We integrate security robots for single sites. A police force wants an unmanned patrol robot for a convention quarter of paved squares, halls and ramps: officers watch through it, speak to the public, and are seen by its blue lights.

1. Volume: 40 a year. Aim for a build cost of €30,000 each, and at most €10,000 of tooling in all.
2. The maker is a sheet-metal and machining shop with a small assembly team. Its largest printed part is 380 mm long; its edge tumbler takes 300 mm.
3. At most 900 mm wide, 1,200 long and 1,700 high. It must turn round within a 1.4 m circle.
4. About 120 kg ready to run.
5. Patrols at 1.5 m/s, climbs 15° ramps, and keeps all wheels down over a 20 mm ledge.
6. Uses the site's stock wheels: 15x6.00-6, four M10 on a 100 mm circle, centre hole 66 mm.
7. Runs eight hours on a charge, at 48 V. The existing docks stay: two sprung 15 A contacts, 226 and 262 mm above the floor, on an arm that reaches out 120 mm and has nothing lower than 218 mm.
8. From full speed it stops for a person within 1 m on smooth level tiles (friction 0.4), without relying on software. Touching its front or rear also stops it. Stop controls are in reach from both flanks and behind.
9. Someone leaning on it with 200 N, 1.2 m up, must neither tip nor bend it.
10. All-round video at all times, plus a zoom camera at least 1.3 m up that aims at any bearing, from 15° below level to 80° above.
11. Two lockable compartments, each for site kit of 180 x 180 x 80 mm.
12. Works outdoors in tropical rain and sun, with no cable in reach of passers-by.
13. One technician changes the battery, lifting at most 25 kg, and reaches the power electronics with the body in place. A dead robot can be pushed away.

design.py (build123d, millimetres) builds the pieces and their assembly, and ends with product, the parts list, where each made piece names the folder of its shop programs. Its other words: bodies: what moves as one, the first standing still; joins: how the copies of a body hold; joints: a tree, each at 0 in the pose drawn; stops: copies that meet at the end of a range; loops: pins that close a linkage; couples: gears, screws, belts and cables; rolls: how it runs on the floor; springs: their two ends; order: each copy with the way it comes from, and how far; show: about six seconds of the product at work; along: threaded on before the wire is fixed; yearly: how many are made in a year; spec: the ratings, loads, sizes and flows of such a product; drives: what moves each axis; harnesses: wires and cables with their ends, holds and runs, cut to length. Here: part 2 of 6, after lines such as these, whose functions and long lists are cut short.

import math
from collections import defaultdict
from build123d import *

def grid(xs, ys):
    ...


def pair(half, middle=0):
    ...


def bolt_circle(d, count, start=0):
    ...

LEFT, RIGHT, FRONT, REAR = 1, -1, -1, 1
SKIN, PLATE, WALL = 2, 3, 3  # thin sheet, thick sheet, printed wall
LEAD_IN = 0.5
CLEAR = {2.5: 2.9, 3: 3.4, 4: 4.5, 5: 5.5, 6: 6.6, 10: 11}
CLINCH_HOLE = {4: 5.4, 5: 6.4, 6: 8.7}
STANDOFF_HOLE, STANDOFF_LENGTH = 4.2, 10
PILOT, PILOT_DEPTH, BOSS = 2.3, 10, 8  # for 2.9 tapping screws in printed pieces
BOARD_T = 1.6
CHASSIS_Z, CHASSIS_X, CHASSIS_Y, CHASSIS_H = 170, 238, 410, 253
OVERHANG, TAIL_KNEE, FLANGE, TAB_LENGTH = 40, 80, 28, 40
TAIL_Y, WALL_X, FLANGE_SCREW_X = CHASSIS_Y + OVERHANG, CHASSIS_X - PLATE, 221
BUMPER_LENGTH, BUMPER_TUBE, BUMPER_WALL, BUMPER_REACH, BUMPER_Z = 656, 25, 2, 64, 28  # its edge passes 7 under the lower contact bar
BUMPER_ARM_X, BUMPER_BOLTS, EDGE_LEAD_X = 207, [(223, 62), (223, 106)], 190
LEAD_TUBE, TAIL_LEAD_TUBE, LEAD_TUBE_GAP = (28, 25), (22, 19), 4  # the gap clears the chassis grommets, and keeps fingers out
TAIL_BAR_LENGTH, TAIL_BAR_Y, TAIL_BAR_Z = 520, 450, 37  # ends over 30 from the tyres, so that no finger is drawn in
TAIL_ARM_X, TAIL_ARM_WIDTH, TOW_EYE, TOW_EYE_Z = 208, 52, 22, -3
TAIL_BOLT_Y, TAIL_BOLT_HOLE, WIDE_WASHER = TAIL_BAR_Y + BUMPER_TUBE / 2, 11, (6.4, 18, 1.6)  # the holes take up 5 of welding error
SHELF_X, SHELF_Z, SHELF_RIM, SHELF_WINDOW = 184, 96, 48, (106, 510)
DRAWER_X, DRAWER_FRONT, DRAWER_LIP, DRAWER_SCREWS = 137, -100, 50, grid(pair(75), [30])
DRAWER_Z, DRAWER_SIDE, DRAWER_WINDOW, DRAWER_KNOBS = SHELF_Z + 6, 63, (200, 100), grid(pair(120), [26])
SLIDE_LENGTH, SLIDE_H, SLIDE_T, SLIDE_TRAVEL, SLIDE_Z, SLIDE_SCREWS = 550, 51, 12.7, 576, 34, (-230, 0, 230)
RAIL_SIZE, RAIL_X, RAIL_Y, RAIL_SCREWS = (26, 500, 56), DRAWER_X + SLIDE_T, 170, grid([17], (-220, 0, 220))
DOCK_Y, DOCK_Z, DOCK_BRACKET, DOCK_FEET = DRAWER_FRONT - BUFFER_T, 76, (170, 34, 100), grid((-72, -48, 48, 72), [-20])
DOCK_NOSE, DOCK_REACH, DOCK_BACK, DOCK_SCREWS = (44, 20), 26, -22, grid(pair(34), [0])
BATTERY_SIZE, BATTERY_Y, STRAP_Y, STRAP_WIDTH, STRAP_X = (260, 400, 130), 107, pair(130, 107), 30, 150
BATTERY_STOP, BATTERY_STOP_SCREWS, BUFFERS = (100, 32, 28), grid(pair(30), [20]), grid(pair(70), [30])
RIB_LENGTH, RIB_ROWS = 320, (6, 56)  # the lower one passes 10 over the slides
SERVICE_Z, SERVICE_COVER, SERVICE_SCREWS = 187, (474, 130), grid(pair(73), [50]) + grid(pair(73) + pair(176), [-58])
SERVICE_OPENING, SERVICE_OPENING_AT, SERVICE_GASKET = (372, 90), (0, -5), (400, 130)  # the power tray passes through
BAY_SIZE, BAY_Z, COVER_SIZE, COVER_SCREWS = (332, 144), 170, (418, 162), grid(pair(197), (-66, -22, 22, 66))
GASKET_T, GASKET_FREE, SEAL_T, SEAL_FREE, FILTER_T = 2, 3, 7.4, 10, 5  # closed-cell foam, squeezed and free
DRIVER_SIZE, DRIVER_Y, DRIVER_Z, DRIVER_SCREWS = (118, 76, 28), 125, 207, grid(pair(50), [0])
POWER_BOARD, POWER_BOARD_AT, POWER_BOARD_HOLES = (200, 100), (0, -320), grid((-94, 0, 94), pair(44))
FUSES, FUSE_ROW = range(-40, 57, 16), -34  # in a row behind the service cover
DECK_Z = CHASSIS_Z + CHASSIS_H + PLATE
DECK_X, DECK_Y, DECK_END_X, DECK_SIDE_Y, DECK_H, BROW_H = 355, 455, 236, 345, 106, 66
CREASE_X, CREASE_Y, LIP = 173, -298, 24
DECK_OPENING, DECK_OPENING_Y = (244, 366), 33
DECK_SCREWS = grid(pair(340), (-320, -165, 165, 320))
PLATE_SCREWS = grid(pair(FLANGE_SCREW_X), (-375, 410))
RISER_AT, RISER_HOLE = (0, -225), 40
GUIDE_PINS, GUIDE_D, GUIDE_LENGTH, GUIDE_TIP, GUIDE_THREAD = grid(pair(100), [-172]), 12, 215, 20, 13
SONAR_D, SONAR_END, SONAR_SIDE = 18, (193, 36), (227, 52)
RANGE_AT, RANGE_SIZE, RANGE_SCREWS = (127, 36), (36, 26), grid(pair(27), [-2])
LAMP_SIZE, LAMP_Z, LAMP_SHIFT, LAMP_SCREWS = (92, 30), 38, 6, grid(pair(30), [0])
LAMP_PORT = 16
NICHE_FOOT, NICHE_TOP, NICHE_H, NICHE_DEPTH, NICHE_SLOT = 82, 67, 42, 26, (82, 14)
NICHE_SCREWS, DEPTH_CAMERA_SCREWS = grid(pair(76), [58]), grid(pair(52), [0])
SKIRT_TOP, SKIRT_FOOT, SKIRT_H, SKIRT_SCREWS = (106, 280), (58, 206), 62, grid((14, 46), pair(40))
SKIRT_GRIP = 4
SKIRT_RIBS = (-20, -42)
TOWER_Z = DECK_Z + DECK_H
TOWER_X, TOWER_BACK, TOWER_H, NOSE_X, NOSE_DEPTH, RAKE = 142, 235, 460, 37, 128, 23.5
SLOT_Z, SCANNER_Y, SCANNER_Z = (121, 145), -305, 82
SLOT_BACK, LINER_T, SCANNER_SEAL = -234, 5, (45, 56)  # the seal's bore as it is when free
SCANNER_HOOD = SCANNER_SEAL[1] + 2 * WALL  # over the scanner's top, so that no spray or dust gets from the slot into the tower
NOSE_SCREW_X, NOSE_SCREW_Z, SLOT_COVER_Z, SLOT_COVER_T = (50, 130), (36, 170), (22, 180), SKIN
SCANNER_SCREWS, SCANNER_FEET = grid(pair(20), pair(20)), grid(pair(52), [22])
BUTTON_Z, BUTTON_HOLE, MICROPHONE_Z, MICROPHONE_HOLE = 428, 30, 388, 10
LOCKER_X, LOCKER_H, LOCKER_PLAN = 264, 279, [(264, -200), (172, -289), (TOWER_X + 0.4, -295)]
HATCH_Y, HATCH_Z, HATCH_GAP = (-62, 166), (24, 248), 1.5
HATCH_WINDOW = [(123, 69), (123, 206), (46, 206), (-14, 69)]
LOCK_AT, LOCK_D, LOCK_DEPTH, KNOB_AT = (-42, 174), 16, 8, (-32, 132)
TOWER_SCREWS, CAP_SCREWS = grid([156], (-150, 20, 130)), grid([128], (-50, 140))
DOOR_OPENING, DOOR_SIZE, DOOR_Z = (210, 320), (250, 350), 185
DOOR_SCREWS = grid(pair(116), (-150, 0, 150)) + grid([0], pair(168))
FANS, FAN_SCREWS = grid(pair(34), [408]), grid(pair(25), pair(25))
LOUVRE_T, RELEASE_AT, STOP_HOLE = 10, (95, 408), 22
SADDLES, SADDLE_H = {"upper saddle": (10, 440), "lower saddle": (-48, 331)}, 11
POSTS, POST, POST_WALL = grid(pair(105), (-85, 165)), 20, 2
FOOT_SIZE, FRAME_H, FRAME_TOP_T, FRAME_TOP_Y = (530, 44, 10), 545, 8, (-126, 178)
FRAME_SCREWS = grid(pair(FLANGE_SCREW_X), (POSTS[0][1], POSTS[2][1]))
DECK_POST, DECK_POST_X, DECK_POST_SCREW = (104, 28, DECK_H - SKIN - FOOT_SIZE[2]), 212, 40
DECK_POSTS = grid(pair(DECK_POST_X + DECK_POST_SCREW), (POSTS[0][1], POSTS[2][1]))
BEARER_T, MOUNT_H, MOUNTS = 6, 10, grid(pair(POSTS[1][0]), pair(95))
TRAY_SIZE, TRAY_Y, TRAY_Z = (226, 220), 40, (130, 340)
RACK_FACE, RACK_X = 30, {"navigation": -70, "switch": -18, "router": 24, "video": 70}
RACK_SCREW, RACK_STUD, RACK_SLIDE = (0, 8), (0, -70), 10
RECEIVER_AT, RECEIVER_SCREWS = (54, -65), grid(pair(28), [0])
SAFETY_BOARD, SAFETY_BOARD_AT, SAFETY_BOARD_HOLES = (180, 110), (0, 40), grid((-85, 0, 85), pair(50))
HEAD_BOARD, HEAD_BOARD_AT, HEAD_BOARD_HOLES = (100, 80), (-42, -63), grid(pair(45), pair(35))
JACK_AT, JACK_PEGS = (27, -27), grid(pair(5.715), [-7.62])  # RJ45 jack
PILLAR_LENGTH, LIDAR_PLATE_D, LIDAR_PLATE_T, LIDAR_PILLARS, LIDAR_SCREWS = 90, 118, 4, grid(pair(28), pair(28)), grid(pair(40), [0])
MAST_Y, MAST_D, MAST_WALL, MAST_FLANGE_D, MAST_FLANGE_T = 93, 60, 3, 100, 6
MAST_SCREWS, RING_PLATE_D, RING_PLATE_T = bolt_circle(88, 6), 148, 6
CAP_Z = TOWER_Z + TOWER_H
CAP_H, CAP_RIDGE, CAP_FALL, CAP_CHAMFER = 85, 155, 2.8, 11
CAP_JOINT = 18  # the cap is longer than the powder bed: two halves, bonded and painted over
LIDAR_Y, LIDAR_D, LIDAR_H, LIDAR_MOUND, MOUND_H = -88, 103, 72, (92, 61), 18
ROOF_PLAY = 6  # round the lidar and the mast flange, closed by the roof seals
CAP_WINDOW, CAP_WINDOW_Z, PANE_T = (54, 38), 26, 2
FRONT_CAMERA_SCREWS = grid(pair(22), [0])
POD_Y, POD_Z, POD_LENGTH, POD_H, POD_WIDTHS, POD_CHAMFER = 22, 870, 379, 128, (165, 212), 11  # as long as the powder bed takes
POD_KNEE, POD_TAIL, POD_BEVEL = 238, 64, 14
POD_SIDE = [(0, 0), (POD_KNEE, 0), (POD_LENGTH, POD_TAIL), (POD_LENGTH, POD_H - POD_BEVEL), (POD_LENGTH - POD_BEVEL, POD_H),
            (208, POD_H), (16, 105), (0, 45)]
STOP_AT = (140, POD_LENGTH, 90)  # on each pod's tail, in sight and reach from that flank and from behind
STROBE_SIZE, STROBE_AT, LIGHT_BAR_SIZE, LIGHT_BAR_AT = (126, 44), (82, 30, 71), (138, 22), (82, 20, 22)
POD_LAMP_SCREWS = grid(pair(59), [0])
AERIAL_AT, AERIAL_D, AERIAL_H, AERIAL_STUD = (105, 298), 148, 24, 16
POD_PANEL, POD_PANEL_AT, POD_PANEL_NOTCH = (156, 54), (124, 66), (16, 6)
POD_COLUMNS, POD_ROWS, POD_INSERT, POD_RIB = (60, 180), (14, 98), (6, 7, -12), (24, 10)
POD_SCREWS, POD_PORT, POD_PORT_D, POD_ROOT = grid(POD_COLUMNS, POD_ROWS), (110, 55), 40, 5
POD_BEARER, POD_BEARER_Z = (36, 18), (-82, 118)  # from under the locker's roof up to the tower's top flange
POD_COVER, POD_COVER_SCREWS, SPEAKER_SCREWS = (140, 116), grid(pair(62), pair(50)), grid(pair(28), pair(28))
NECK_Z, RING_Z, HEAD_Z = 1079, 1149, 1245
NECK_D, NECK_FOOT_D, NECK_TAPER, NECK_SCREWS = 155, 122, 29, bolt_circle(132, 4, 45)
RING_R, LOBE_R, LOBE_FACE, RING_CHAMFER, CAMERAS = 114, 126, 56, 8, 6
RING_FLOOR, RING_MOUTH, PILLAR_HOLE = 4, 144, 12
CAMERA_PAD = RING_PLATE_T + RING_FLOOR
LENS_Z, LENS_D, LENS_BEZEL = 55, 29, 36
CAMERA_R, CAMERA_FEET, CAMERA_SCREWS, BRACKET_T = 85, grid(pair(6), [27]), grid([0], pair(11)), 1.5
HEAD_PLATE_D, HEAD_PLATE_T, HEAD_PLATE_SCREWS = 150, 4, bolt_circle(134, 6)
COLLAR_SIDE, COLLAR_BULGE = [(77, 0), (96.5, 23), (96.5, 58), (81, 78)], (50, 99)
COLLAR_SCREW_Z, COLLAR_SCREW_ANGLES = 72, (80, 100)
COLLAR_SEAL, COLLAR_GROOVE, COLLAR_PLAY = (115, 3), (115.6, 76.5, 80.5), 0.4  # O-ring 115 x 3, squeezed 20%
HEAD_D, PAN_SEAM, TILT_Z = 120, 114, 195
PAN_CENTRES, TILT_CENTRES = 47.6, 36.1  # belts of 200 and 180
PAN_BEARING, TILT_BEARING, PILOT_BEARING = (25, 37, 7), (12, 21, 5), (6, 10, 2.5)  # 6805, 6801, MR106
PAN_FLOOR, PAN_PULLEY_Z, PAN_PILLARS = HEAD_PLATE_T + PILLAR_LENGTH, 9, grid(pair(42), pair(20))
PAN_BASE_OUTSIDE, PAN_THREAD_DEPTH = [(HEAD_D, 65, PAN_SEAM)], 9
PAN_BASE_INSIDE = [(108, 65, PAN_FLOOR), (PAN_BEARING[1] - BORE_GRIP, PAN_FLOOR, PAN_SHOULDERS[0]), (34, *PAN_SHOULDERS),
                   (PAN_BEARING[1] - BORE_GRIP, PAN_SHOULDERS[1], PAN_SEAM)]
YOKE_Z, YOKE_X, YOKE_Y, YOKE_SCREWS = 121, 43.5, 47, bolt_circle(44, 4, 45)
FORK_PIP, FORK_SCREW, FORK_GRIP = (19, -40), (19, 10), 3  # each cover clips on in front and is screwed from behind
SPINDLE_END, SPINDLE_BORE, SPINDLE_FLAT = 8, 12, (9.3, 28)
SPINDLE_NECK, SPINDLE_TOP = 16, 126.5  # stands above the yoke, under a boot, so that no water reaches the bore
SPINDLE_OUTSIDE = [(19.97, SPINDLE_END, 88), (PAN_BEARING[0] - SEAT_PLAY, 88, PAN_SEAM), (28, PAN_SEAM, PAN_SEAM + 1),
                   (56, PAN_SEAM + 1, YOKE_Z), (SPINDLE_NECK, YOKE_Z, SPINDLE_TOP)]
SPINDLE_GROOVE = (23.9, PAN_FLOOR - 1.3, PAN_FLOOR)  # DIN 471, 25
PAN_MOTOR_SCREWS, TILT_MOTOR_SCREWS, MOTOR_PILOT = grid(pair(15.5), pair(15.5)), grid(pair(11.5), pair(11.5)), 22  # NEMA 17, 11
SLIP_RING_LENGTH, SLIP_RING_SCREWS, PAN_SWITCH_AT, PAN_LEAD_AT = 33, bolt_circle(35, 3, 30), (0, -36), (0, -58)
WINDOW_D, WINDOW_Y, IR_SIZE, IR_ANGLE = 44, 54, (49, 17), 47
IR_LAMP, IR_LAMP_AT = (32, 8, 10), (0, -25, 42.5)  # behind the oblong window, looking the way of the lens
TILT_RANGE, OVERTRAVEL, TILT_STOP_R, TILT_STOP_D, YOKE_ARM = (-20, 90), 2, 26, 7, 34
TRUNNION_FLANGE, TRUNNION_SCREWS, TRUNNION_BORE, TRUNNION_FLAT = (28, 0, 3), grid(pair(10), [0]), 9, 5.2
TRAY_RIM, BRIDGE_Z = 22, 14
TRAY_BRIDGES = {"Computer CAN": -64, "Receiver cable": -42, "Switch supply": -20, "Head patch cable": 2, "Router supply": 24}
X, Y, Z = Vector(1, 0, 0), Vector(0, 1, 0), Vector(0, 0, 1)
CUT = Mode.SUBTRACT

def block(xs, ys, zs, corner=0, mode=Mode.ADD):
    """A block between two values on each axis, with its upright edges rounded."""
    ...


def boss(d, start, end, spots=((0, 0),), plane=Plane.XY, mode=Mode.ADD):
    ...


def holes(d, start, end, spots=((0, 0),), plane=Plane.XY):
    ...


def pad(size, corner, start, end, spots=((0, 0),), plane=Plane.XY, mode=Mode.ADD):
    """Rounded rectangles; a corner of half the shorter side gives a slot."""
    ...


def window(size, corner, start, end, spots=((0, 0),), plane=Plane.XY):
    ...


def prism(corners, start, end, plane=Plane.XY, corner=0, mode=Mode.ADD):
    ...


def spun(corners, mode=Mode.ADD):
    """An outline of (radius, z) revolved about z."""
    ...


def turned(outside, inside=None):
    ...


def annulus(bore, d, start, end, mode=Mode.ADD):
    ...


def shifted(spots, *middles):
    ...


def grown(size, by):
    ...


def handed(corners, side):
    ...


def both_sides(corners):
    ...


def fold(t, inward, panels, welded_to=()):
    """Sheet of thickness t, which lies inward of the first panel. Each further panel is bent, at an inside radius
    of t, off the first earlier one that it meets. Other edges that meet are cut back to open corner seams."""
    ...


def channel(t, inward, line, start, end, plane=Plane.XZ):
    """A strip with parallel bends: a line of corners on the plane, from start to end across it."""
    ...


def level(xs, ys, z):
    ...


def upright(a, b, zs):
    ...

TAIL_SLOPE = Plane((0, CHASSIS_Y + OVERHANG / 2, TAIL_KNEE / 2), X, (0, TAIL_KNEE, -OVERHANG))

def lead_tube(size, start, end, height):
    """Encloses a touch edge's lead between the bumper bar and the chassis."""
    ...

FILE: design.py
def make_rear_lead_tube():
    """Cut parallel to the tail's slope."""
    with BuildPart() as tube:
        lead_tube(TAIL_LEAD_TUBE, -TAIL_BAR_Y, -CHASSIS_Y, TAIL_BAR_Z)
        split(bisect_by=TAIL_SLOPE.offset(LEAD_TUBE_GAP))
    return tube.part


def bumper_arm(side):
    low, high = pair(BUMPER_TUBE / 2 - 2 * BUMPER_WALL, BUMPER_Z)
    web = [(0, low), (0, 118), (-16, 118), (-16, 76), (12 - BUMPER_REACH, high), (-BUMPER_REACH, high), (-BUMPER_REACH, low)]
    with BuildPart() as arm:
        fold(PLATE, side * X, [[(0, y, z) for y, z in web], upright((0, 0), (side * FLANGE, 0), (low, 118))])
        holes(CLEAR[6], 0, PLATE, handed(shifted(BUMPER_BOLTS, (-BUMPER_ARM_X, 0)), side), Plane.XZ)
    return arm.part


def make_left_bumper_arm():
    return bumper_arm(LEFT)


def make_right_bumper_arm():
    return bumper_arm(RIGHT)


def make_rear_bumper_arm():
    """A channel welded to the tail's slope: the rear bar is bolted on its back, and its webs are towing eyes."""
    seat, toe, foot = TAIL_BAR_Z - BUMPER_TUBE / 2, TAIL_BAR_Y + BUMPER_TUBE, TOW_EYE_Z - TOW_EYE + 2
    heel, root = ((CHASSIS_Y + z * OVERHANG / TAIL_KNEE, z) for z in (SKIN, seat))
    web, xs = [root, (toe, seat), (toe, foot + 12), (toe - 12, foot), (root[0], foot), heel], pair(TAIL_ARM_WIDTH / 2)
    with BuildPart() as arm:
        fold(PLATE, -Z, [level(xs, (root[0], toe), seat), *([(x, y, z) for y, z in web] for x in xs)])
        holes(TOW_EYE, *xs, [(TAIL_BAR_Y, TOW_EYE_Z)], Plane.YZ)
        holes(CLINCH_HOLE[6], seat - PLATE, seat, [(0, TAIL_BOLT_Y)])
    return arm.part


def make_drawer_rail():
    width, length, height = RAIL_SIZE
    with BuildPart() as rail:
        channel(PLATE, Z, [(width, 0), (0, 0), (0, height)], *pair(length / 2))
        holes(CLEAR[4], 0, PLATE, RAIL_SCREWS)
        holes(CLEAR[4], 0, PLATE, grid(SLIDE_SCREWS, [SLIDE_Z]), Plane.YZ)
    return rail.part


BATTERY_BACK = BATTERY_Y + BATTERY_SIZE[1] / 2
STRAP_NUTS, STOP_NUTS = grid(pair(STRAP_X), STRAP_Y), shifted(BATTERY_STOP_SCREWS, (0, BATTERY_BACK))


def make_drawer():
    back = TAIL_Y + GASKET_T
    side = [upright((DRAWER_X, DRAWER_FRONT + 12), (DRAWER_X, back - 22), (0, DRAWER_SIDE)),
            *(level((DRAWER_X, STRAP_X + 8), pair(STRAP_WIDTH / 2, y), DRAWER_SIDE) for y in STRAP_Y)]
    with BuildPart() as drawer:
        fold(PLATE, Z, [level(pair(DRAWER_X), (DRAWER_FRONT, back), 0),
                        *(upright((-100, y), (100, y), (0, DRAWER_LIP)) for y in (DRAWER_FRONT, back)),
                        *(handed(panel, hand) for hand in (LEFT, RIGHT) for panel in side)])
        window(DRAWER_WINDOW, 15, 0, PLATE, grid([0], (*STRAP_Y, BATTERY_Y)))
        holes(CLINCH_HOLE[5], -back, PLATE - back, DRAWER_SCREWS, Plane.XZ)
        holes(CLINCH_HOLE[5], 0, DRAWER_SIDE + PLATE, STRAP_NUTS + STOP_NUTS)
        holes(CLEAR[4], *pair(DRAWER_X), shifted(grid(SLIDE_SCREWS, [SLIDE_Z]), (RAIL_Y, SHELF_Z - DRAWER_Z)), Plane.YZ)
    return drawer.part


def make_dock_bracket():
    """Stops the drawer on two buffers, and holds the plug that the pack runs onto."""
    width, foot, height = DOCK_BRACKET
    with BuildPart() as bracket:
        channel(PLATE, Z, [(-foot, 0), (0, 0), (0, height)], *pair(width / 2), Plane.YZ)
        holes(CLEAR[4], 0, PLATE, DOCK_FEET)
        window(grown(DOCK_NOSE, 2), 3, 0, PLATE, [(0, DOCK_Z)], Plane.XZ)
        holes(CLEAR[4], 0, PLATE, shifted(DOCK_SCREWS, (0, DOCK_Z)), Plane.XZ)
    return bracket.part


def make_battery_strap():
    x, height = BATTERY_SIZE[0] / 2 + 1, BATTERY_SIZE[2] + GASKET_T - DRAWER_SIDE
    with BuildPart() as strap:
        channel(SKIN, Z, both_sides([(STRAP_X + 8, 0), (x, 0), (x, height)]), *pair(STRAP_WIDTH / 2))
        holes(CLEAR[5], 0, SKIN, grid(pair(STRAP_X), [0]))
    return strap.part


def make_battery_pad():
    with BuildPart() as cushion:
        pad((BATTERY_SIZE[0] - 20, STRAP_WIDTH - 2), 2, 0, GASKET_FREE)
    return cushion.part


def make_battery_stop():
    """Slotted, so that it can be pushed up until the pack sits in its buffers."""
    width, foot, height = BATTERY_STOP
    with BuildPart() as stop:
        channel(PLATE, Z, [(foot, 0), (0, 0), (0, height)], *pair(width / 2), Plane.YZ)
        window((CLEAR[5], CLEAR[5] + 4), CLEAR[5], 0, PLATE, BATTERY_STOP_SCREWS)
    return stop.part


COVER_DRAWER_SCREWS = shifted(DRAWER_SCREWS, (0, DRAWER_Z - BAY_Z))


def make_battery_cover():
    with BuildPart() as cover:
        pad(COVER_SIZE, 8, 0, PLATE)
        holes(CLEAR[5], 0, PLATE, COVER_SCREWS + COVER_DRAWER_SCREWS)
        holes(CLEAR[4], 0, PLATE, DRAWER_KNOBS)
    return cover.part


def make_cover_gasket():
    with BuildPart() as gasket:
        pad(COVER_SIZE, 8, 0, GASKET_FREE)
        window(BAY_SIZE, 3, 0, GASKET_FREE)
        holes(CLEAR[5], 0, GASKET_FREE, COVER_SCREWS)
    return gasket.part


def square_tube(length):
    with BuildPart() as tube:
        pad((POST, POST), 0, 0, length)
        window(grown((POST, POST), -2 * POST_WALL), 0, 0, length)
    return tube.part


def make_cover_rib():
    return square_tube(RIB_LENGTH)


def make_service_cover():
    with BuildPart() as cover:
        pad(SERVICE_COVER, 2, 0, SKIN)
        holes(CLEAR[4], 0, SKIN, SERVICE_SCREWS)
    return cover.part


def make_service_gasket():
    with BuildPart() as gasket:
        pad(SERVICE_GASKET, 2, 0, GASKET_FREE)
        window(SERVICE_OPENING, 8, 0, GASKET_FREE, [SERVICE_OPENING_AT])
        holes(CLEAR[4], 0, GASKET_FREE, SERVICE_SCREWS)
    return gasket.part


# ---------------------------------------------------------------- deck

DECK_PLAN = [(DECK_END_X, -DECK_Y), (DECK_X, -DECK_SIDE_Y), (DECK_X, DECK_SIDE_Y), (DECK_END_X, DECK_Y)]
DECK_CREASE = [(CREASE_X, CREASE_Y, DECK_H),
               (DECK_X, CREASE_Y + (DECK_X - CREASE_X) * (DECK_Y - DECK_SIDE_Y) / (DECK_X - DECK_END_X), DECK_H)]
DECK_BROW = [(*corner, BROW_H) for corner in DECK_PLAN[:2]]
DECK_SIDE = [(*DECK_PLAN[1], 0), (*DECK_PLAN[2], 0), (*DECK_PLAN[2], DECK_H), DECK_CREASE[1], DECK_BROW[1]]
DECK_TOP = [both_sides(DECK_CREASE + [(*corner, DECK_H) for corner in DECK_PLAN[2:]]),
            upright(*both_sides(DECK_PLAN[3:]), (0, DECK_H)),
            *(handed(panel, side) for side in (LEFT, RIGHT) for panel in (
                DECK_SIDE, level((DECK_X, DECK_X - LIP), pair(DECK_SIDE_Y - 2), 0), upright(*DECK_PLAN[2:], (0, DECK_H))))]
DECK_FRONT = [both_sides([DECK_BROW[0], DECK_CREASE[0]]), upright(*both_sides(DECK_PLAN[:1]), (0, BROW_H)),
              *(handed(DECK_BROW + DECK_CREASE[::-1], side) for side in (LEFT, RIGHT)),
              *(handed(upright(*DECK_PLAN[:2], (0, BROW_H)), side) for side in (LEFT, RIGHT))]


def skirt_face(x, y, z, out):
    return Plane((x, y, z), Z.cross(Vector(out)), out)


def lamp_face(side, end):
    a, b = (Vector(side * x, end * y, LAMP_Z) for x, y in DECK_PLAN[2:])
    middle = (a + b) / 2 + (a - b).normalized() * LAMP_SHIFT
    return skirt_face(*middle, (side * (DECK_Y - DECK_SIDE_Y), end * (DECK_X - DECK_END_X), 0))


SONAR_FACES = [face for side in (LEFT, RIGHT) for face in (
    skirt_face(side * SONAR_END[0], -DECK_Y, SONAR_END[1], -Y),
    *(skirt_face(side * DECK_X, y, SONAR_SIDE[1], side * X) for y in pair(SONAR_SIDE[0])),
    skirt_face(side * SONAR_END[0], DECK_Y, SONAR_SIDE[1], Y))]
RANGE_FACES = [skirt_face(side * RANGE_AT[0], -DECK_Y, RANGE_AT[1], -Y) for side in (LEFT, RIGHT)]
LAMP_FACES = [lamp_face(side, end) for side in (LEFT, RIGHT) for end in (FRONT, REAR)]
NICHE_FACE = Plane((0, SKIN + NICHE_DEPTH / 2, NICHE_H / 2), X, (0, -NICHE_H, -NICHE_DEPTH))
NICHE_MOUTH = both_sides([(2 * NICHE_FOOT - NICHE_TOP, -NICHE_H), (NICHE_TOP, NICHE_H)])


def deck_ports():
    for face in SONAR_FACES:
        holes(SONAR_D + 0.5, -SKIN - 1, 1, plane=face)
    for face in LAMP_FACES:
        holes(LAMP_PORT, -SKIN - 1, 1, plane=face)
        holes(CLEAR[3], -SKIN - 1, 1, LAMP_SCREWS, face)


def make_deck_top():
    faces = DECK_H - SKIN, DECK_H
    with BuildPart() as deck:
        fold(SKIN, -Z, DECK_TOP, DECK_FRONT)
        deck_ports()
        window(DECK_OPENING, 10, *faces, [(0, DECK_OPENING_Y)])
        holes(CLEAR[6], *faces, both_sides(TOWER_SCREWS))
        holes(GUIDE_D + 1, *faces, GUIDE_PINS)
        holes(CLINCH_HOLE[5], *faces, shifted(SCANNER_FEET, (0, SCANNER_Y)))
        holes(CLINCH_HOLE[5], 0, SKIN, DECK_SCREWS)
    return deck.part


def make_deck_front():
    with BuildPart() as deck:
        fold(SKIN, -Z, DECK_FRONT[:2], DECK_TOP + DECK_FRONT)
        deck_ports()
        for face in RANGE_FACES:
            window(grown(RANGE_SIZE, 0.6), 1, -SKIN, 0, plane=face)
            holes(CLEAR[3], -SKIN, 0, RANGE_SCREWS, face)
        prism(NICHE_MOUTH, DECK_Y - SKIN, DECK_Y, Plane.XZ, 12, CUT)
    return deck.part


def deck_corner(side):
    with BuildPart() as corner:
        fold(SKIN, -Z, DECK_FRONT[2::2] if side == LEFT else DECK_FRONT[3::2], DECK_TOP + DECK_FRONT)
        deck_ports()
    return corner.part


def make_left_deck_corner():
    return deck_corner(LEFT)


def make_right_deck_corner():
    return deck_corner(RIGHT)


def make_deck_dam():
    """Keeps water that runs under the tower out of the deck's opening."""
    with BuildPart() as dam:
        pad(grown(DECK_OPENING, 18), 19, 0, SEAL_FREE, grid([0], (0, -28)))
        holes(GUIDE_D + 1, 0, SEAL_FREE, shifted(GUIDE_PINS, (0, -DECK_OPENING_Y)))
        window(grown(DECK_OPENING, 2), 11, 0, SEAL_FREE)
    return dam.part


def make_top_plate():
    with BuildPart() as plate:
        with BuildSketch():
            Polygon(*both_sides(DECK_PLAN), align=None)
            offset(amount=-1)
        extrude(amount=-PLATE)
        window((2 * NICHE_FOOT, 2 * (NICHE_DEPTH + 4)), 2, -PLATE, 0, [(0, -DECK_Y)])
        holes(CLEAR[6], -PLATE, 0, PLATE_SCREWS + FRAME_SCREWS + DECK_SCREWS + DECK_POSTS + GUIDE_PINS)
        holes(CLINCH_HOLE[4], -PLATE, 0, both_sides(shifted(SKIRT_SCREWS, (CHASSIS_X, 0))))
        holes(CLINCH_HOLE[4], -PLATE, 0, shifted(NICHE_SCREWS, (0, -DECK_Y)))
        holes(RISER_HOLE, -PLATE, 0, [RISER_AT])
    return plate.part


GUIDE_LINE = [(GUIDE_D / 2 - LEAD_IN, 0), (GUIDE_D / 2, LEAD_IN), (GUIDE_D / 2, GUIDE_LENGTH - GUIDE_TIP),
              (2, GUIDE_LENGTH - LEAD_IN), (2 - LEAD_IN, GUIDE_LENGTH)]


def make_guide_pin():
    """Two of them lead the body down before the cap reaches mast flange and lidar."""
    with BuildPart() as pin:
        spun([(0, 0), *GUIDE_LINE, (0, GUIDE_LENGTH)])
        holes(6, 0, GUIDE_THREAD)
        holes(5, 0, GUIDE_THREAD + 3)
    return pin.part


def make_camera_niche():
    front = SKIN + 0.5
    with BuildPart() as niche:
        prism(both_sides([(NICHE_FOOT + 5, 0), (NICHE_TOP + 3, NICHE_H + 4)]), -front, -60, Plane.XZ)
        split(bisect_by=NICHE_FACE.offset(-WALL))
        block(pair(NICHE_FOOT + 5), (NICHE_DEPTH + 4, NICHE_SCREWS[0][1] + 8), (0, WALL))
        boss(BOSS, -12, -1, DEPTH_CAMERA_SCREWS, NICHE_FACE)
        with BuildPart(mode=CUT):
            prism(NICHE_MOUTH, 0, -60, Plane.XZ, 12)
            split(bisect_by=NICHE_FACE)
        window(NICHE_SLOT, 7, -WALL, 0, plane=NICHE_FACE)
        holes(PILOT, -12, -3, DEPTH_CAMERA_SCREWS, NICHE_FACE)
        holes(CLEAR[4], 0, WALL, NICHE_SCREWS)
    return niche.part


def make_side_skirt():
    with BuildPart() as skirt:
        for size, z in ((SKIRT_FOOT, -SKIRT_H), (SKIRT_TOP, 0)):
            with BuildSketch(Plane((0.5, 0, z))):
                Rectangle(*size, align=(Align.MIN, Align.CENTER))
        loft(ruled=True)
        offset(amount=-WALL, openings=skirt.faces().sort_by(Axis.Z)[-1], kind=Kind.INTERSECTION)
        for z in SKIRT_RIBS:
            reach, length = (top + (top - foot) * z / SKIRT_H for top, foot in zip(SKIRT_TOP, SKIRT_FOOT))
            boss(3.5, *pair(length / 2 - 8), [(reach, z)], Plane.XZ)
        boss(14, 1 - SKIRT_H, 0, SKIRT_SCREWS)
        holes(9, -SKIRT_H, -SKIRT_GRIP, SKIRT_SCREWS)
        holes(CLEAR[4], -SKIRT_GRIP, 0, SKIRT_SCREWS)
        holes(11, 0, WALL + 1, grid(pair(DRIVER_Y + DRIVER_SCREWS[0][0]), [DRIVER_Z - CHASSIS_H]), Plane.YZ)
    return skirt.part


# ---------------------------------------------------------------- tower


def raked(x, y, z):
    """The point at height z on the raked line that stands on the deck at x, y."""
    return x, y + z * math.tan(math.radians(RAKE)), z


def nose_face(z):
    return Plane(raked(0, NOSE_Y, z), X, (0, -1, math.tan(math.radians(RAKE))))


def nose_panels(tip_foot, side_foot, top):
    ridge = [raked(NOSE_X, NOSE_Y, z) for z in (tip_foot, top)]
    facet = ridge + [raked(TOWER_X, CREASE_Y, z) for z in (top, side_foot)]
    return [both_sides(ridge), facet, handed(facet, RIGHT)]


NOSE_Y, FOOT_GAP = CREASE_Y - NOSE_DEPTH, 1.2
NOSE_DROP = NOSE_DEPTH / ((DECK_Y + CREASE_Y) / (DECK_H - BROW_H) - math.tan(math.radians(RAKE)))
UPPER_NOSE = nose_panels(SLOT_Z[1], SLOT_Z[1], TOWER_H)
LOWER_NOSE = nose_panels(SKIN - NOSE_DROP, FOOT_GAP, SLOT_Z[0])
TOWER_EDGE = [(TOWER_X, TOWER_BACK, 0), (TOWER_X, TOWER_BACK, TOWER_H)]
TOWER_SIDES = {side: handed([(TOWER_X, TOWER_BACK, SKIN), TOWER_EDGE[1], *(raked(TOWER_X, CREASE_Y, z) for z in (TOWER_H, SKIN))], side)
               for side in (LEFT, RIGHT)}
BACK_FACE = Plane((0, TOWER_BACK, 0), -X, Y)
POD_ON_TOWER = POD_Y, POD_Z - TOWER_Z
HATCH_SIZE, HATCH_AT = (HATCH_Y[1] - HATCH_Y[0], HATCH_Z[1] - HATCH_Z[0]), (sum(HATCH_Y) / 2, sum(HATCH_Z) / 2)


def nose_screw_seats(z):
    """On both facets of the nose, with y up the rake."""
    up, seats = Vector(raked(0, 0, 1)), []
    for side in (LEFT, RIGHT):
        across = Vector(side * (TOWER_X - NOSE_X), NOSE_DEPTH, 0)
        out = side * across.cross(up)
        seats += [Plane(Vector(raked(side * NOSE_X, NOSE_Y, z)) + across * (x - NOSE_X) / (TOWER_X - NOSE_X), up.cross(out), out)
                  for x in NOSE_SCREW_X]
    return seats


def make_upper_nose():
    with BuildPart() as nose:
        fold(SKIN, Y, UPPER_NOSE, TOWER_SIDES.values())
        holes(BUTTON_HOLE + 0.5, -SKIN - 1, 1, plane=nose_face(BUTTON_Z))
        holes(MICROPHONE_HOLE + 0.3, -SKIN - 1, 1, plane=nose_face(MICROPHONE_Z))
        for seat in nose_screw_seats(NOSE_SCREW_Z[1]):
            holes(CLEAR[3], -SKIN - 1, 1, plane=seat)
    return nose.part


def make_lower_nose():
    with BuildPart() as nose:
        fold(SKIN, Y, LOWER_NOSE, TOWER_SIDES.values())
        for seat in nose_screw_seats(NOSE_SCREW_Z[0]):
            holes(CLEAR[3], -SKIN - 1, 1, plane=seat)
    return nose.part


def slot_cover(low, high, screw_z):
    with BuildPart() as cover:
        fold(SLOT_COVER_T, -Y, nose_panels(low, low, high))
        for seat in nose_screw_seats(screw_z):
            holes(CLEAR[3], -1, SLOT_COVER_T + 1, plane=seat)
    return cover.part


def make_upper_slot_cover():
    return slot_cover(SLOT_Z[1], SLOT_COVER_Z[1], NOSE_SCREW_Z[1])


def make_lower_slot_cover():
    return slot_cover(SLOT_COVER_Z[0], SLOT_Z[0], NOSE_SCREW_Z[0])


def tower_side(side):
    faces = side * (TOWER_X - SKIN), side * TOWER_X
    foot = level((TOWER_X, TOWER_X + LIP), (-200, 215), SKIN)
    head = level((TOWER_X, TOWER_X - LIP + SKIN), (raked(0, CREASE_Y, TOWER_H)[1] + 1, TOWER_BACK - 3), TOWER_H)
    with BuildPart() as panel:
        fold(SKIN, -side * X, [TOWER_SIDES[side], handed(foot, side), handed(head, side)], [*UPPER_NOSE, both_sides(TOWER_EDGE)])
        holes(CLEAR[6], *faces, shifted(POD_SCREWS, POD_ON_TOWER), Plane.YZ)
        holes(POD_PORT_D + 4, *faces, shifted([POD_PORT], POD_ON_TOWER), Plane.YZ)
        holes(CLINCH_HOLE[5], -SKIN, SKIN, handed(TOWER_SCREWS, side))
        holes(CLEAR[4], TOWER_H - SKIN, TOWER_H, handed(CAP_SCREWS, side))
        if side == RIGHT:
            holes(CLEAR[4], *faces, SADDLES.values(), Plane.YZ)
    return panel.part


def make_left_tower_side():
    return tower_side(LEFT)


def make_right_tower_side():
    return tower_side(RIGHT)


def make_pod_bearer():
    """Stitch-welded inside the tower behind two of a pod's screws; the pair bears 600 N on the pod's outer edge."""
    width, leg = POD_BEARER
    with BuildPart() as bearer:
        channel(PLATE, -X, both_sides([(width / 2, leg), (width / 2, 0)]), -POD_BEARER_Z[1], -POD_BEARER_Z[0])
        holes(CLEAR[6], 0, PLATE, grid([0], POD_ROWS))
    return bearer.part


def make_tower_back():
    with BuildPart() as back:
        fold(SKIN, -Y, [both_sides(TOWER_EDGE)], TOWER_SIDES.values())
        window(DOOR_OPENING, 10, -SKIN, 0, [(0, DOOR_Z)], BACK_FACE)
        holes(CLINCH_HOLE[4], -SKIN, 0, shifted(DOOR_SCREWS, (0, DOOR_Z)), BACK_FACE)
        holes(STOP_HOLE + 0.5, -SKIN, 0, [RELEASE_AT], BACK_FACE)
        holes(CLEAR[4], -SKIN, 0, shifted(FAN_SCREWS, *FANS), BACK_FACE)
        window((42, 5), 3, -SKIN, 0, shifted(grid([0], range(-18, 19, 9)), *FANS), BACK_FACE)
    return back.part


def make_rear_door():
    with BuildPart() as door:
        pad(DOOR_SIZE, 10, 0, SKIN)
        holes(CLEAR[4], 0, SKIN, DOOR_SCREWS)
        window((70, 5), 3, 0, SKIN, grid(pair(42), range(-135, -94, 10)))
    return door.part


def make_door_gasket():
    with BuildPart() as gasket:
        pad(DOOR_SIZE, 10, 0, GASKET_FREE)
        window(DOOR_OPENING, 10, 0, GASKET_FREE)
        holes(CLEAR[4], 0, GASKET_FREE, DOOR_SCREWS)
    return gasket.part


def make_door_filter():
    with BuildPart() as mat:
        pad((176, 66), 2, 0, FILTER_T)
    return mat.part


def locker(side):
    foot, head = ([raked(x, y, z) for x, y in LOCKER_PLAN] for z in (FOOT_GAP, LOCKER_H))
    back = upright((TOWER_X, TOWER_BACK), (LOCKER_X, TOWER_BACK), (FOOT_GAP, LOCKER_H))
    panels = [[foot[0], back[1], back[2], head[0]], *([foot[k], foot[k + 1], head[k + 1], head[k]] for k in (0, 1)),
              back, [*head, back[3], back[2]]]
    with BuildPart() as shell:
        fold(SKIN, -side * X, [handed(panel, side) for panel in panels])
        window(grown(HATCH_SIZE, 2 * HATCH_GAP), 4, side * (LOCKER_X - SKIN), side * LOCKER_X, [HATCH_AT], Plane.YZ)
    return shell.part


def make_left_locker():
    return locker(LEFT)


def make_right_locker():
    return locker(RIGHT)


def make_hatch():
    faces = pair(SKIN / 2)
    with BuildPart() as hatch:
        pad(HATCH_SIZE, 3, *faces, [HATCH_AT], Plane.YZ)
        prism(HATCH_WINDOW, *faces, Plane.YZ, 2, CUT)
        holes(LOCK_D + 0.3, *faces, [LOCK_AT], Plane.YZ)
        holes(CLEAR[4], *faces, [KNOB_AT], Plane.YZ)
    return hatch.part


def make_hatch_pane():
    with BuildPart() as pane:
        with BuildSketch(Plane.YZ):
            Polygon(*HATCH_WINDOW, align=None)
            offset(amount=8)
        extrude(amount=PANE_T / 2, both=True)
    return pane.part


def make_hatch_stop():
    with BuildPart() as stop:
        pad((24, 60), 3, *pair(SKIN / 2), plane=Plane.YZ)
    return stop.part


def make_slot_liner():
    low, high = SLOT_Z[0] - 14, SLOT_Z[1] + 14
    with BuildPart() as liner:
        block(pair(TOWER_X - 4), (-DECK_Y, SLOT_BACK + LINER_T), (low, high))
        for panel in UPPER_NOSE:
            face = Face(Wire.make_polygon(panel))
            inward = face.normal_at() * math.copysign(1, face.normal_at().Y)
            split(bisect_by=Plane(face.center(), z_dir=inward).offset(SKIN))
        with BuildPart(mode=CUT):
            add(liner.part.moved(Pos(0, 1.7 * WALL)))
            block(pair(TOWER_X), pair(DECK_Y), (SLOT_Z[0] - LINER_T, SLOT_Z[1] + LINER_T), mode=CUT)
        for z, rim in zip(NOSE_SCREW_Z, SLOT_Z):
            reach = (rim - z) / math.cos(math.radians(RAKE))
            seats, end = nose_screw_seats(z), -math.copysign(BOSS, reach)
            for inner, outer in zip(seats[::2], seats[1::2]):  # an apron behind each facet
                x, y, _ = inner.to_local_coords(outer.origin)
                prism([(k * x, k * y + rise) for k, rise in ((-0.1, end), (1.1, end), (1.1, reach), (-0.1, reach))],
                      -SKIN - LINER_T, -SKIN, inner, 3)
            for seat in seats:
                boss(BOSS, -SKIN - BOSS, -SKIN, plane=seat)
                holes(PILOT, -SKIN - BOSS, 0, plane=seat)
        block(pair(TOWER_X), (-DECK_Y, SLOT_BACK), SLOT_Z, mode=CUT)
        boss(SCANNER_HOOD, SLOT_Z[1], high, [(0, SCANNER_Y)])
        holes(SCANNER_SEAL[1], low, high - WALL, [(0, SCANNER_Y)])
    return liner.part


def make_scanner_seal():
    with BuildPart() as seal:
        annulus(*SCANNER_SEAL, 0, LINER_T)
    return seal.part


def make_scanner_bracket():
    with BuildPart() as bracket:
        channel(SKIN, Z, both_sides([(62, 0), (38, 0), (38, SCANNER_Z - SKIN)]), -34, 28)
        holes(CLEAR[5], 0, SKIN, SCANNER_FEET)
        holes(CLEAR[3], SCANNER_Z - SKIN, SCANNER_Z, SCANNER_SCREWS)
    return bracket.part


CAP_FACE = Plane(nose_face(TOWER_H + CAP_WINDOW_Z).origin - Z * TOWER_H, X, nose_face(0).z_dir)

def cap_half(end):
    plan = both_sides([raked(NOSE_X, NOSE_Y, TOWER_H)[:2], raked(TOWER_X, CREASE_Y, TOWER_H)[:2], (TOWER_X, TOWER_BACK)])
    tip, land = plan[0][1], DECK_Z + FRAME_H + PILLAR_LENGTH + LIDAR_PLATE_T + SEAL_T - CAP_Z
    side = [(tip, 0), (TOWER_BACK, 0), (TOWER_BACK, 5), (CAP_RIDGE, CAP_H),
            (tip, CAP_H - (CAP_RIDGE - tip) * math.tan(math.radians(CAP_FALL)))]
    with BuildPart() as cap:
        with BuildSketch():
            Polygon(*plan, align=None)
        extrude(amount=2 * CAP_H, dir=raked(0, 0, 1))
        prism(side, *pair(TOWER_X + 1), Plane.YZ, mode=Mode.INTERSECT)
        chamfer(cap.faces().sort_by(Axis.Z)[-1].edges().sort_by(Axis.Y)[:-1], CAP_CHAMFER)
        hull = cap.part
        offset(amount=-WALL, openings=cap.faces().sort_by(Axis.Z)[0], kind=Kind.INTERSECTION)
        with BuildPart():  # the lidar's mound stands on the roof, and its rim goes down onto the chamfers
            with Locations((0, LIDAR_Y, CAP_H - MOUND_H)):
                Cone(*LIDAR_MOUND, MOUND_H, align=(Align.CENTER, Align.CENTER, Align.MIN))
                Cylinder(LIDAR_MOUND[0], WALL, align=(Align.CENTER, Align.CENTER, Align.MAX))
            add(hull, mode=CUT)
        with Locations((0, LIDAR_Y, CAP_H - WALL)):
            Cone(LIDAR_MOUND[0] - 9, LIDAR_MOUND[1] - 5, 20, align=(Align.CENTER, Align.CENTER, Align.MAX), mode=CUT)
        boss(NECK_FOOT_D, CAP_H - 8, CAP_H, [(0, MAST_Y)])
        boss(LIDAR_PLATE_D + 6, land, CAP_H - 2, [(0, LIDAR_Y)])
        for d, y, mouth in ((LIDAR_D + ROOF_PLAY, LIDAR_Y, land), (MAST_FLANGE_D + ROOF_PLAY, MAST_Y, CAP_H - 8)):
            holes(d, 0, CAP_H, [(0, y)])
            with Locations((0, y, mouth)):
                Cone(d / 2 + 1.6, d / 2 - 0.4, 2, mode=CUT)
        pad((24, 14), 3, 0, 10, both_sides(shifted(CAP_SCREWS, (1, 0))))
        holes(5, 0, 10, both_sides(CAP_SCREWS))
        pad(grown(CAP_WINDOW, 4), 8, -WALL - PANE_T, -1, plane=CAP_FACE)
        boss(BOSS, -12, -1, FRONT_CAMERA_SCREWS, CAP_FACE)
        window(grown(CAP_WINDOW, 0.6), 7, -PANE_T, 1, plane=CAP_FACE)
        holes(22, -12, 0, plane=CAP_FACE)
        holes(PILOT, -12, -3.5, FRONT_CAMERA_SCREWS, CAP_FACE)
        split(bisect_by=Plane((0, CAP_JOINT, 0), X, end * Y))
    return cap.part


def make_front_cap():
    return cap_half(FRONT)


def make_rear_cap():
    return cap_half(REAR)


def make_cap_pane():
    with BuildPart() as pane:
        pad(CAP_WINDOW, 7, -PANE_T, 0)
    return pane.part


def make_roof_seal():
    """One lies under the neck, and one round the lidar."""
    with BuildPart() as seal:
        annulus(LIDAR_D - 2, LIDAR_PLATE_D, 0, SEAL_FREE)
    return seal.part


def pod_belly(side):
    return Plane((side * 95, (POD_KNEE + POD_LENGTH) / 2, POD_TAIL / 2), X, (0, POD_TAIL, POD_KNEE - POD_LENGTH))


def pod_stop_seat(side):
    return Plane(handed([STOP_AT], side)[0], X, Y)


def pod_lamp_seat(side, middle):
    return Plane(handed([middle], side)[0], X, -Y)


def make_left_pod():
    front, rear = POD_WIDTHS
    flank = Plane((front, 0, 0), (rear - front, POD_LENGTH, 0), (POD_LENGTH, front - rear, 0))
    lamps = [(STROBE_SIZE, pod_lamp_seat(LEFT, STROBE_AT)), (LIGHT_BAR_SIZE, pod_lamp_seat(LEFT, LIGHT_BAR_AT))]
    with BuildPart() as pod:
        prism(POD_SIDE, 0, rear + 1, Plane.YZ)
        split(bisect_by=flank, keep=Keep.BOTTOM)
        chamfer(pod.faces().sort_by(Axis.X)[-1].edges().sort_by(Axis.Y)[2:], POD_CHAMFER)
        with BuildPart(mode=CUT):
            add(pod.part)
            offset(amount=-WALL, kind=Kind.INTERSECTION)
            for size, seat in lamps:
                window(grown(size, 2 + 2 * WALL), 4, -WALL, 40, plane=seat)
                holes(BOSS, -PILOT_DEPTH, 0, POD_LAMP_SCREWS, seat)
            block((0, POD_ROOT), (45, 215), (0, POD_H), mode=CUT)
            for y in POD_COLUMNS:
                block((0, POD_RIB[0]), pair(POD_RIB[1] / 2, y), (0, POD_H), mode=CUT)
            holes(16, 0, 20, POD_SCREWS, Plane.YZ)
            holes(BOSS, -PILOT_DEPTH, 0, POD_COVER_SCREWS, pod_belly(LEFT))
        for size, seat in lamps:
            window(grown(size, 2), 3, 0, 40, plane=seat)
            holes(PILOT, -PILOT_DEPTH, 0, POD_LAMP_SCREWS, seat)
            holes(12, -WALL, 0, plane=seat)
        window(POD_PANEL, 6, -0.8, 1, [POD_PANEL_AT], flank)
        window(POD_PANEL_NOTCH, 3, -1.4, 1, shifted([POD_PANEL_AT], (0, -POD_PANEL[1] / 2)), flank)
        holes(POD_INSERT[1], 0, 16, POD_SCREWS, Plane.YZ)
        holes(POD_PORT_D, 0, POD_ROOT, [POD_PORT], Plane.YZ)
        holes(STOP_HOLE + 0.5, -WALL, 0, plane=pod_stop_seat(LEFT))
        holes(AERIAL_STUD + 0.6, POD_H - WALL, POD_H, [AERIAL_AT])
        window(grown(POD_COVER, -24), 12, -WALL, 0, plane=pod_belly(LEFT))
        holes(PILOT, -PILOT_DEPTH, 0, POD_COVER_SCREWS, pod_belly(LEFT))
    return pod.part


def make_right_pod():
    left = make_left_pod()
    with BuildPart() as pod:
        mirror(left, Plane.YZ)
    return pod.part


def make_pod_cover():
    with BuildPart() as cover:
        pad(POD_COVER, 8, 0, SKIN)
        holes(CLEAR[3], 0, SKIN, POD_COVER_SCREWS + SPEAKER_SCREWS)
        window((42, 4), 2, 0, SKIN, grid([0], range(-16, 17, 8)))
    return cover.part


# ---------------------------------------------------------------- frame, trays and boards

POST_LENGTH = FRAME_H - FRAME_TOP_T - FOOT_SIZE[2]
FOOT_HOLES = grid(pair(DECK_POSTS[1][0]) + pair(FLANGE_SCREW_X) + pair(POSTS[1][0]), [0])  # the inner two vent the posts
BEARER_LENGTH = POSTS[2][1] - POSTS[0][1] - POST
MAST_LENGTH = RING_Z - MAST_FLANGE_T - DECK_Z - FRAME_H


def make_frame_foot():
    with BuildPart() as foot:
        pad(FOOT_SIZE[:2], 4, 0, FOOT_SIZE[2])
        holes(CLEAR[6], 0, FOOT_SIZE[2], FOOT_HOLES)
    return foot.part


def make_frame_post():
    return square_tube(POST_LENGTH)


def make_deck_post():
    """Welded under the deck beside the tower, and screwed to the frame's foot from below, outside the chassis."""
    length, width, height = DECK_POST
    web, toe = pair(width / 2, -3)
    with BuildPart() as post:
        channel(SKIN, Z, [(toe, 0), (web, 0), (web, height), (toe, height)], *pair(length / 2), Plane.YZ)
        holes(CLINCH_HOLE[6], 0, SKIN, [(DECK_POST_SCREW, 0)])
        holes(13, 0, SKIN, [(FLANGE_SCREW_X - DECK_POST_X, 0)])  # round the head of the frame's screw
    return post.part


def make_tray_bearer():
    with BuildPart() as bearer:
        pad((POST - 4, BEARER_LENGTH), 0, -BEARER_T, 0)
        holes(4, -BEARER_T, 0, [(0, y) for _, y in MOUNTS[::2]])
    return bearer.part


def make_frame_top():
    with BuildPart() as top:
        block(pair(POSTS[1][0] + POST / 2 + 2), FRAME_TOP_Y, (-FRAME_TOP_T, 0), 4)
        holes(MAST_D - 4 * MAST_WALL, -FRAME_TOP_T, 0, [(0, MAST_Y), (0, LIDAR_Y)])
        holes(4, -FRAME_TOP_T, 0, shifted(LIDAR_PILLARS, (0, LIDAR_Y)))
        window((150, 50), 12, -FRAME_TOP_T, 0)
    return top.part


def make_mast():
    with BuildPart() as mast:
        annulus(MAST_D - 2 * MAST_WALL, MAST_D, 0, MAST_LENGTH)
    return mast.part


def make_mast_flange():
    with BuildPart() as flange:
        annulus(MAST_D - 2 * MAST_WALL, MAST_FLANGE_D, -MAST_FLANGE_T, 0)
        holes(5, -MAST_FLANGE_T, 0, MAST_SCREWS)
    return flange.part


def make_lidar_plate():
    with BuildPart() as plate:
        annulus(44, LIDAR_PLATE_D, 0, LIDAR_PLATE_T)
        holes(CLEAR[4], 0, LIDAR_PLATE_T, LIDAR_SCREWS)
        with Locations(*((x, y, LIDAR_PLATE_T) for x, y in LIDAR_PILLARS)):
            CounterSinkHole(CLEAR[4] / 2, 4.5, counter_sink_angle=90)
    return plate.part


def make_computer_tray():
    with BuildPart() as tray:
        pad(TRAY_SIZE, 5, -PLATE, 0)
        holes(CLEAR[4], -PLATE, 0, MOUNTS)
        holes(CLINCH_HOLE[4], -PLATE, 0, shifted([RACK_SCREW, RACK_STUD], *grid(RACK_X.values(), [RACK_FACE])))
    return tray.part


TRAY_STANDOFFS = shifted(SAFETY_BOARD_HOLES, SAFETY_BOARD_AT) + shifted(HEAD_BOARD_HOLES, HEAD_BOARD_AT)


def make_board_tray():
    x, y = (length / 2 for length in TRAY_SIZE)
    with BuildPart() as tray:
        fold(PLATE, Z, [level(pair(x), pair(y), -PLATE), upright((-80, y), (80, y), (-PLATE, TRAY_RIM))])
        holes(CLEAR[4], -PLATE, 0, MOUNTS + shifted(RECEIVER_SCREWS, RECEIVER_AT))
        holes(STANDOFF_HOLE, -PLATE, 0, TRAY_STANDOFFS)
        window((3.5, 7), 1, -y, PLATE - y, shifted(grid(pair(4.5), [0]), *grid(TRAY_BRIDGES.values(), [BRIDGE_Z])), Plane.XZ)
    return tray.part


def bare_board(size, screws, pegs=(), peg_d=3.45):
    with BuildPart() as board:
        pad(size, 0, 0, BOARD_T)
        holes(3.2, 0, BOARD_T, screws)
        if pegs:
            holes(peg_d, 0, BOARD_T, pegs)
    return board.part


def make_power_board():
    return bare_board(POWER_BOARD, POWER_BOARD_HOLES, grid(FUSES, [FUSE_ROW]), 2.4)


def make_safety_board():
    return bare_board(SAFETY_BOARD, SAFETY_BOARD_HOLES)


def make_head_board():
    return bare_board(HEAD_BOARD, HEAD_BOARD_HOLES, shifted(JACK_PEGS, JACK_AT))


# ---------------------------------------------------------------- neck, ring and collar

CAMERA_TURNS = [Rot(0, 0, 360 * k / CAMERAS) for k in range(CAMERAS)]
RING_PLATE_THREADS = [tuple((turn * Pos(x, y - CAMERA_R)).position)[:2] for turn in CAMERA_TURNS for x, y in CAMERA_FEET]


def make_ring_plate():
    """With six pillars it carries the head from the mast flange, metal on metal; the printed ring only houses the cameras."""
    with BuildPart() as plate:
        annulus(MAST_D - 4 * MAST_WALL, RING_PLATE_D, 0, RING_PLATE_T)
        holes(CLEAR[5], 0, RING_PLATE_T, MAST_SCREWS)
        holes(CLEAR[3], 0, RING_PLATE_T, NECK_SCREWS)
        holes(4, 0, RING_PLATE_T, HEAD_PLATE_SCREWS)
        holes(3, 0, RING_PLATE_T, RING_PLATE_THREADS)
    return plate.part


def make_neck():
    height, r, foot = RING_Z - NECK_Z, NECK_D / 2, NECK_FOOT_D / 2
    bore, seat = MAST_FLANGE_D / 2 + 1, CAP_Z + CAP_H + SEAL_T - NECK_Z
    with BuildPart() as neck:
        spun([(bore, seat), (foot - 1.3, seat), (foot - 1.3, 0), (foot, 0), (r, NECK_TAPER), (r, height), (r - WALL, height),
              (r - WALL, NECK_TAPER + 1), (foot + 2, seat + 2 * WALL), (bore, seat + 2 * WALL)])
        with BuildSketch(Plane.XY.offset(height)):
            for x, y in NECK_SCREWS:
                SlotCenterPoint((1.05 * x, 1.05 * y), (x, y), BOSS)
        extrude(amount=-14)
        holes(PILOT, height - PILOT_DEPTH, height, NECK_SCREWS)
    return neck.part


def make_camera_ring():
    height, c = HEAD_Z - RING_Z, RING_CHAMFER
    with BuildPart() as lobe:
        prism(both_sides([(LOBE_FACE / 2, -LOBE_R), (LOBE_FACE / 2 + 20, 20 - RING_R)]), 0, height)
        prism([(-LOBE_R, 3), (6 - LOBE_R, 0), (0, 0), (0, height), (c - RING_R, height), (-LOBE_R, height - c)],
              *pair(RING_R), Plane.YZ, mode=Mode.INTERSECT)
    with BuildPart() as ring:
        spun([(0, 0), (RING_R - c, 0), (RING_R, c), (RING_R, height - c), (RING_R - c, height), (0, height)])
        with PolarLocations(0, CAMERAS):
            add(lobe.part)
        inner = RING_R - WALL
        spun([(0, RING_FLOOR), (inner - 6, RING_FLOOR), (inner, RING_FLOOR + 6), (inner, height - 10), (inner - 6, height - 4),
              (RING_MOUTH / 2, height - 4), (RING_MOUTH / 2, height), (0, height)], CUT)
        boss(RING_PLATE_D + 1 + 2 * RING_FLOOR, 0, CAMERA_PAD)
        for turn in CAMERA_TURNS:
            face, floor = Plane(turn * Pos(0, -LOBE_R, LENS_Z) * Rot(90, 0, 0)), Plane(turn * Pos(0, -CAMERA_R))
            window((LOBE_FACE - 4, height - 26), 3, -30, -WALL - PANE_T, [(0, height / 2 - LENS_Z)], face)
            boss(LENS_BEZEL, 0, 1.2, plane=face)
            holes(LENS_D + 0.6, -PANE_T, 2, plane=face)
            holes(LENS_D - 6, -10, 0, plane=face)
            pad((22, 34), 3, 1, CAMERA_PAD, [(0, 17)], floor)
        holes(RING_PLATE_D + 1, 0, RING_PLATE_T)
        holes(MAST_FLANGE_D, 0, CAMERA_PAD)
        holes(CLEAR[3], 0, CAMERA_PAD, RING_PLATE_THREADS)
        holes(7, 0, CAMERA_PAD, NECK_SCREWS)
        holes(PILLAR_HOLE, 0, height, HEAD_PLATE_SCREWS)
    return ring.part


def make_camera_bracket():
    axis = LENS_Z - CAMERA_PAD
    with BuildPart() as bracket:
        channel(BRACKET_T, Z, [(34, 0), (0, 0), (0, axis + 17)], *pair(11), Plane.YZ)
        holes(CLEAR[3], 0, BRACKET_T, CAMERA_FEET)
        holes(CLEAR[3], -BRACKET_T, 0, shifted(CAMERA_SCREWS, (0, axis)), Plane.XZ)
        holes(13, -BRACKET_T, 0, [(0, axis)], Plane.XZ)
    return bracket.part


def collar_screw_planes(z):
    return [Plane((0, 0, z), Z, (*bolt_circle(2, 1, angle)[0], 0)) for angle in COLLAR_SCREW_ANGLES]


def make_collar():
    (foot, _), (r, low), (_, high), (top, height) = COLLAR_SIDE
    width, reach = COLLAR_BULGE
    bore, land = (HEAD_D + COLLAR_PLAY) / 2, height - 18
    with BuildPart() as collar:
        spun([(0, 0), *COLLAR_SIDE, (0, height)])
        block(pair(width / 2), (0, reach), (0, height), 6)
        with BuildPart(mode=CUT):
            spun([(0, 0), (foot - 5, 0), (r - WALL, low + 2), (r - WALL, high - 1), (top - 2, height - WALL), (0, height - WALL)])
            block(pair(width / 2 - WALL), (0, reach - WALL), (WALL, height - WALL), 3)
            block(pair(width / 2), (0, reach), (land, height), mode=CUT)
        boss(HEAD_D + 8, land, height)
        spun([(0, 0), (bore + 1, 0), (bore + 1, land), (bore, land + 3), (bore, height), (0, height)], CUT)
        for plane in collar_screw_planes(COLLAR_SCREW_Z - HEAD_PLATE_T):
            holes(CLEAR[4], 0, reach, plane=plane)
            holes(9, HEAD_D / 2 + 5, reach + 5, plane=plane)
    return collar.part


# ---------------------------------------------------------------- pan-tilt head

IR_FACE = Plane((0, 0, 0), X, (0, -1, math.tan(math.radians(IR_ANGLE))))
IR_SEAT = Plane(IR_LAMP_AT, X, -Y)


def make_head_plate():
    with BuildPart() as plate:
        annulus(SPINDLE_BORE + 2, HEAD_PLATE_D, 0, HEAD_PLATE_T)
        holes(MOTOR_PILOT + 1.5, 0, HEAD_PLATE_T, [(0, PAN_CENTRES)])
        window((CLEAR[3] + 1.5, CLEAR[3]), 2, 0, HEAD_PLATE_T, PAN_MOTOR_SCREWS, Plane((0, PAN_CENTRES, 0), Y, Z))
        holes(CLEAR[4], 0, HEAD_PLATE_T, HEAD_PLATE_SCREWS + PAN_PILLARS)
        holes(3, 0, HEAD_PLATE_T, SLIP_RING_SCREWS + [PAN_SWITCH_AT])
        holes(12, 0, HEAD_PLATE_T, [PAN_LEAD_AT])
    return plate.part


def make_pan_base():
    with BuildPart() as base:
        turned(PAN_BASE_OUTSIDE, PAN_BASE_INSIDE)
        annulus(COLLAR_GROOVE[0], HEAD_D + 1, *COLLAR_GROOVE[1:], CUT)
        holes(4, PAN_FLOOR, PAN_FLOOR + PAN_THREAD_DEPTH, PAN_PILLARS)
        holes(3.3, PAN_FLOOR, PAN_FLOOR + PAN_THREAD_DEPTH + 3, PAN_PILLARS)
        for plane in collar_screw_planes(COLLAR_SCREW_Z):
            holes(4, 0, HEAD_D, plane=plane)
    return base.part


def make_pan_spindle():
    with BuildPart() as spindle:
        turned(SPINDLE_OUTSIDE, [(SPINDLE_BORE, SPINDLE_END, SPINDLE_TOP)])
        annulus(SPINDLE_GROOVE[0], PAN_BEARING[1], *SPINDLE_GROOVE[1:], CUT)
        block((SPINDLE_FLAT[0], 12), pair(10), (SPINDLE_END, SPINDLE_FLAT[1]), mode=CUT)
        holes(3, PAN_SEAM, YOKE_Z, YOKE_SCREWS)
    return spindle.part


def make_yoke():
    axis = TILT_Z - YOKE_Z
    front, back = pair(YOKE_ARM / 2)
    plan = both_sides([(26, -YOKE_Y), (34, front), (YOKE_X, front), (YOKE_X, back), (34, back), (26, 32), (26, YOKE_Y)])
    tab = upright((-26, YOKE_Y), (26, YOKE_Y), (0, FORK_SCREW[1] + 5))
    with BuildPart() as yoke:
        fold(PLATE, Z, [[(x, y, 0) for x, y in plan], *(upright((x, front), (x, back), (0, axis)) for x in pair(YOKE_X)), tab])
        for side in (LEFT, RIGHT):
            boss(YOKE_ARM, side * (YOKE_X - PLATE), side * YOKE_X, [(0, axis)], Plane.YZ)
        holes(TILT_BEARING[0] + 0.3, *pair(YOKE_X), [(0, axis)], Plane.YZ)
        holes(3, *pair(YOKE_X), shifted(TRUNNION_SCREWS, (0, axis)), Plane.YZ)
        window((10, 22), 4, *pair(YOKE_X), [(0, 25)], Plane.YZ)
        holes(SPINDLE_NECK + 0.2, 0, PLATE)
        holes(CLEAR[3], 0, PLATE, YOKE_SCREWS + both_sides([FORK_PIP]))
        holes(3, -YOKE_Y, PLATE - YOKE_Y, both_sides([FORK_SCREW]), Plane.XZ)
    return yoke.part
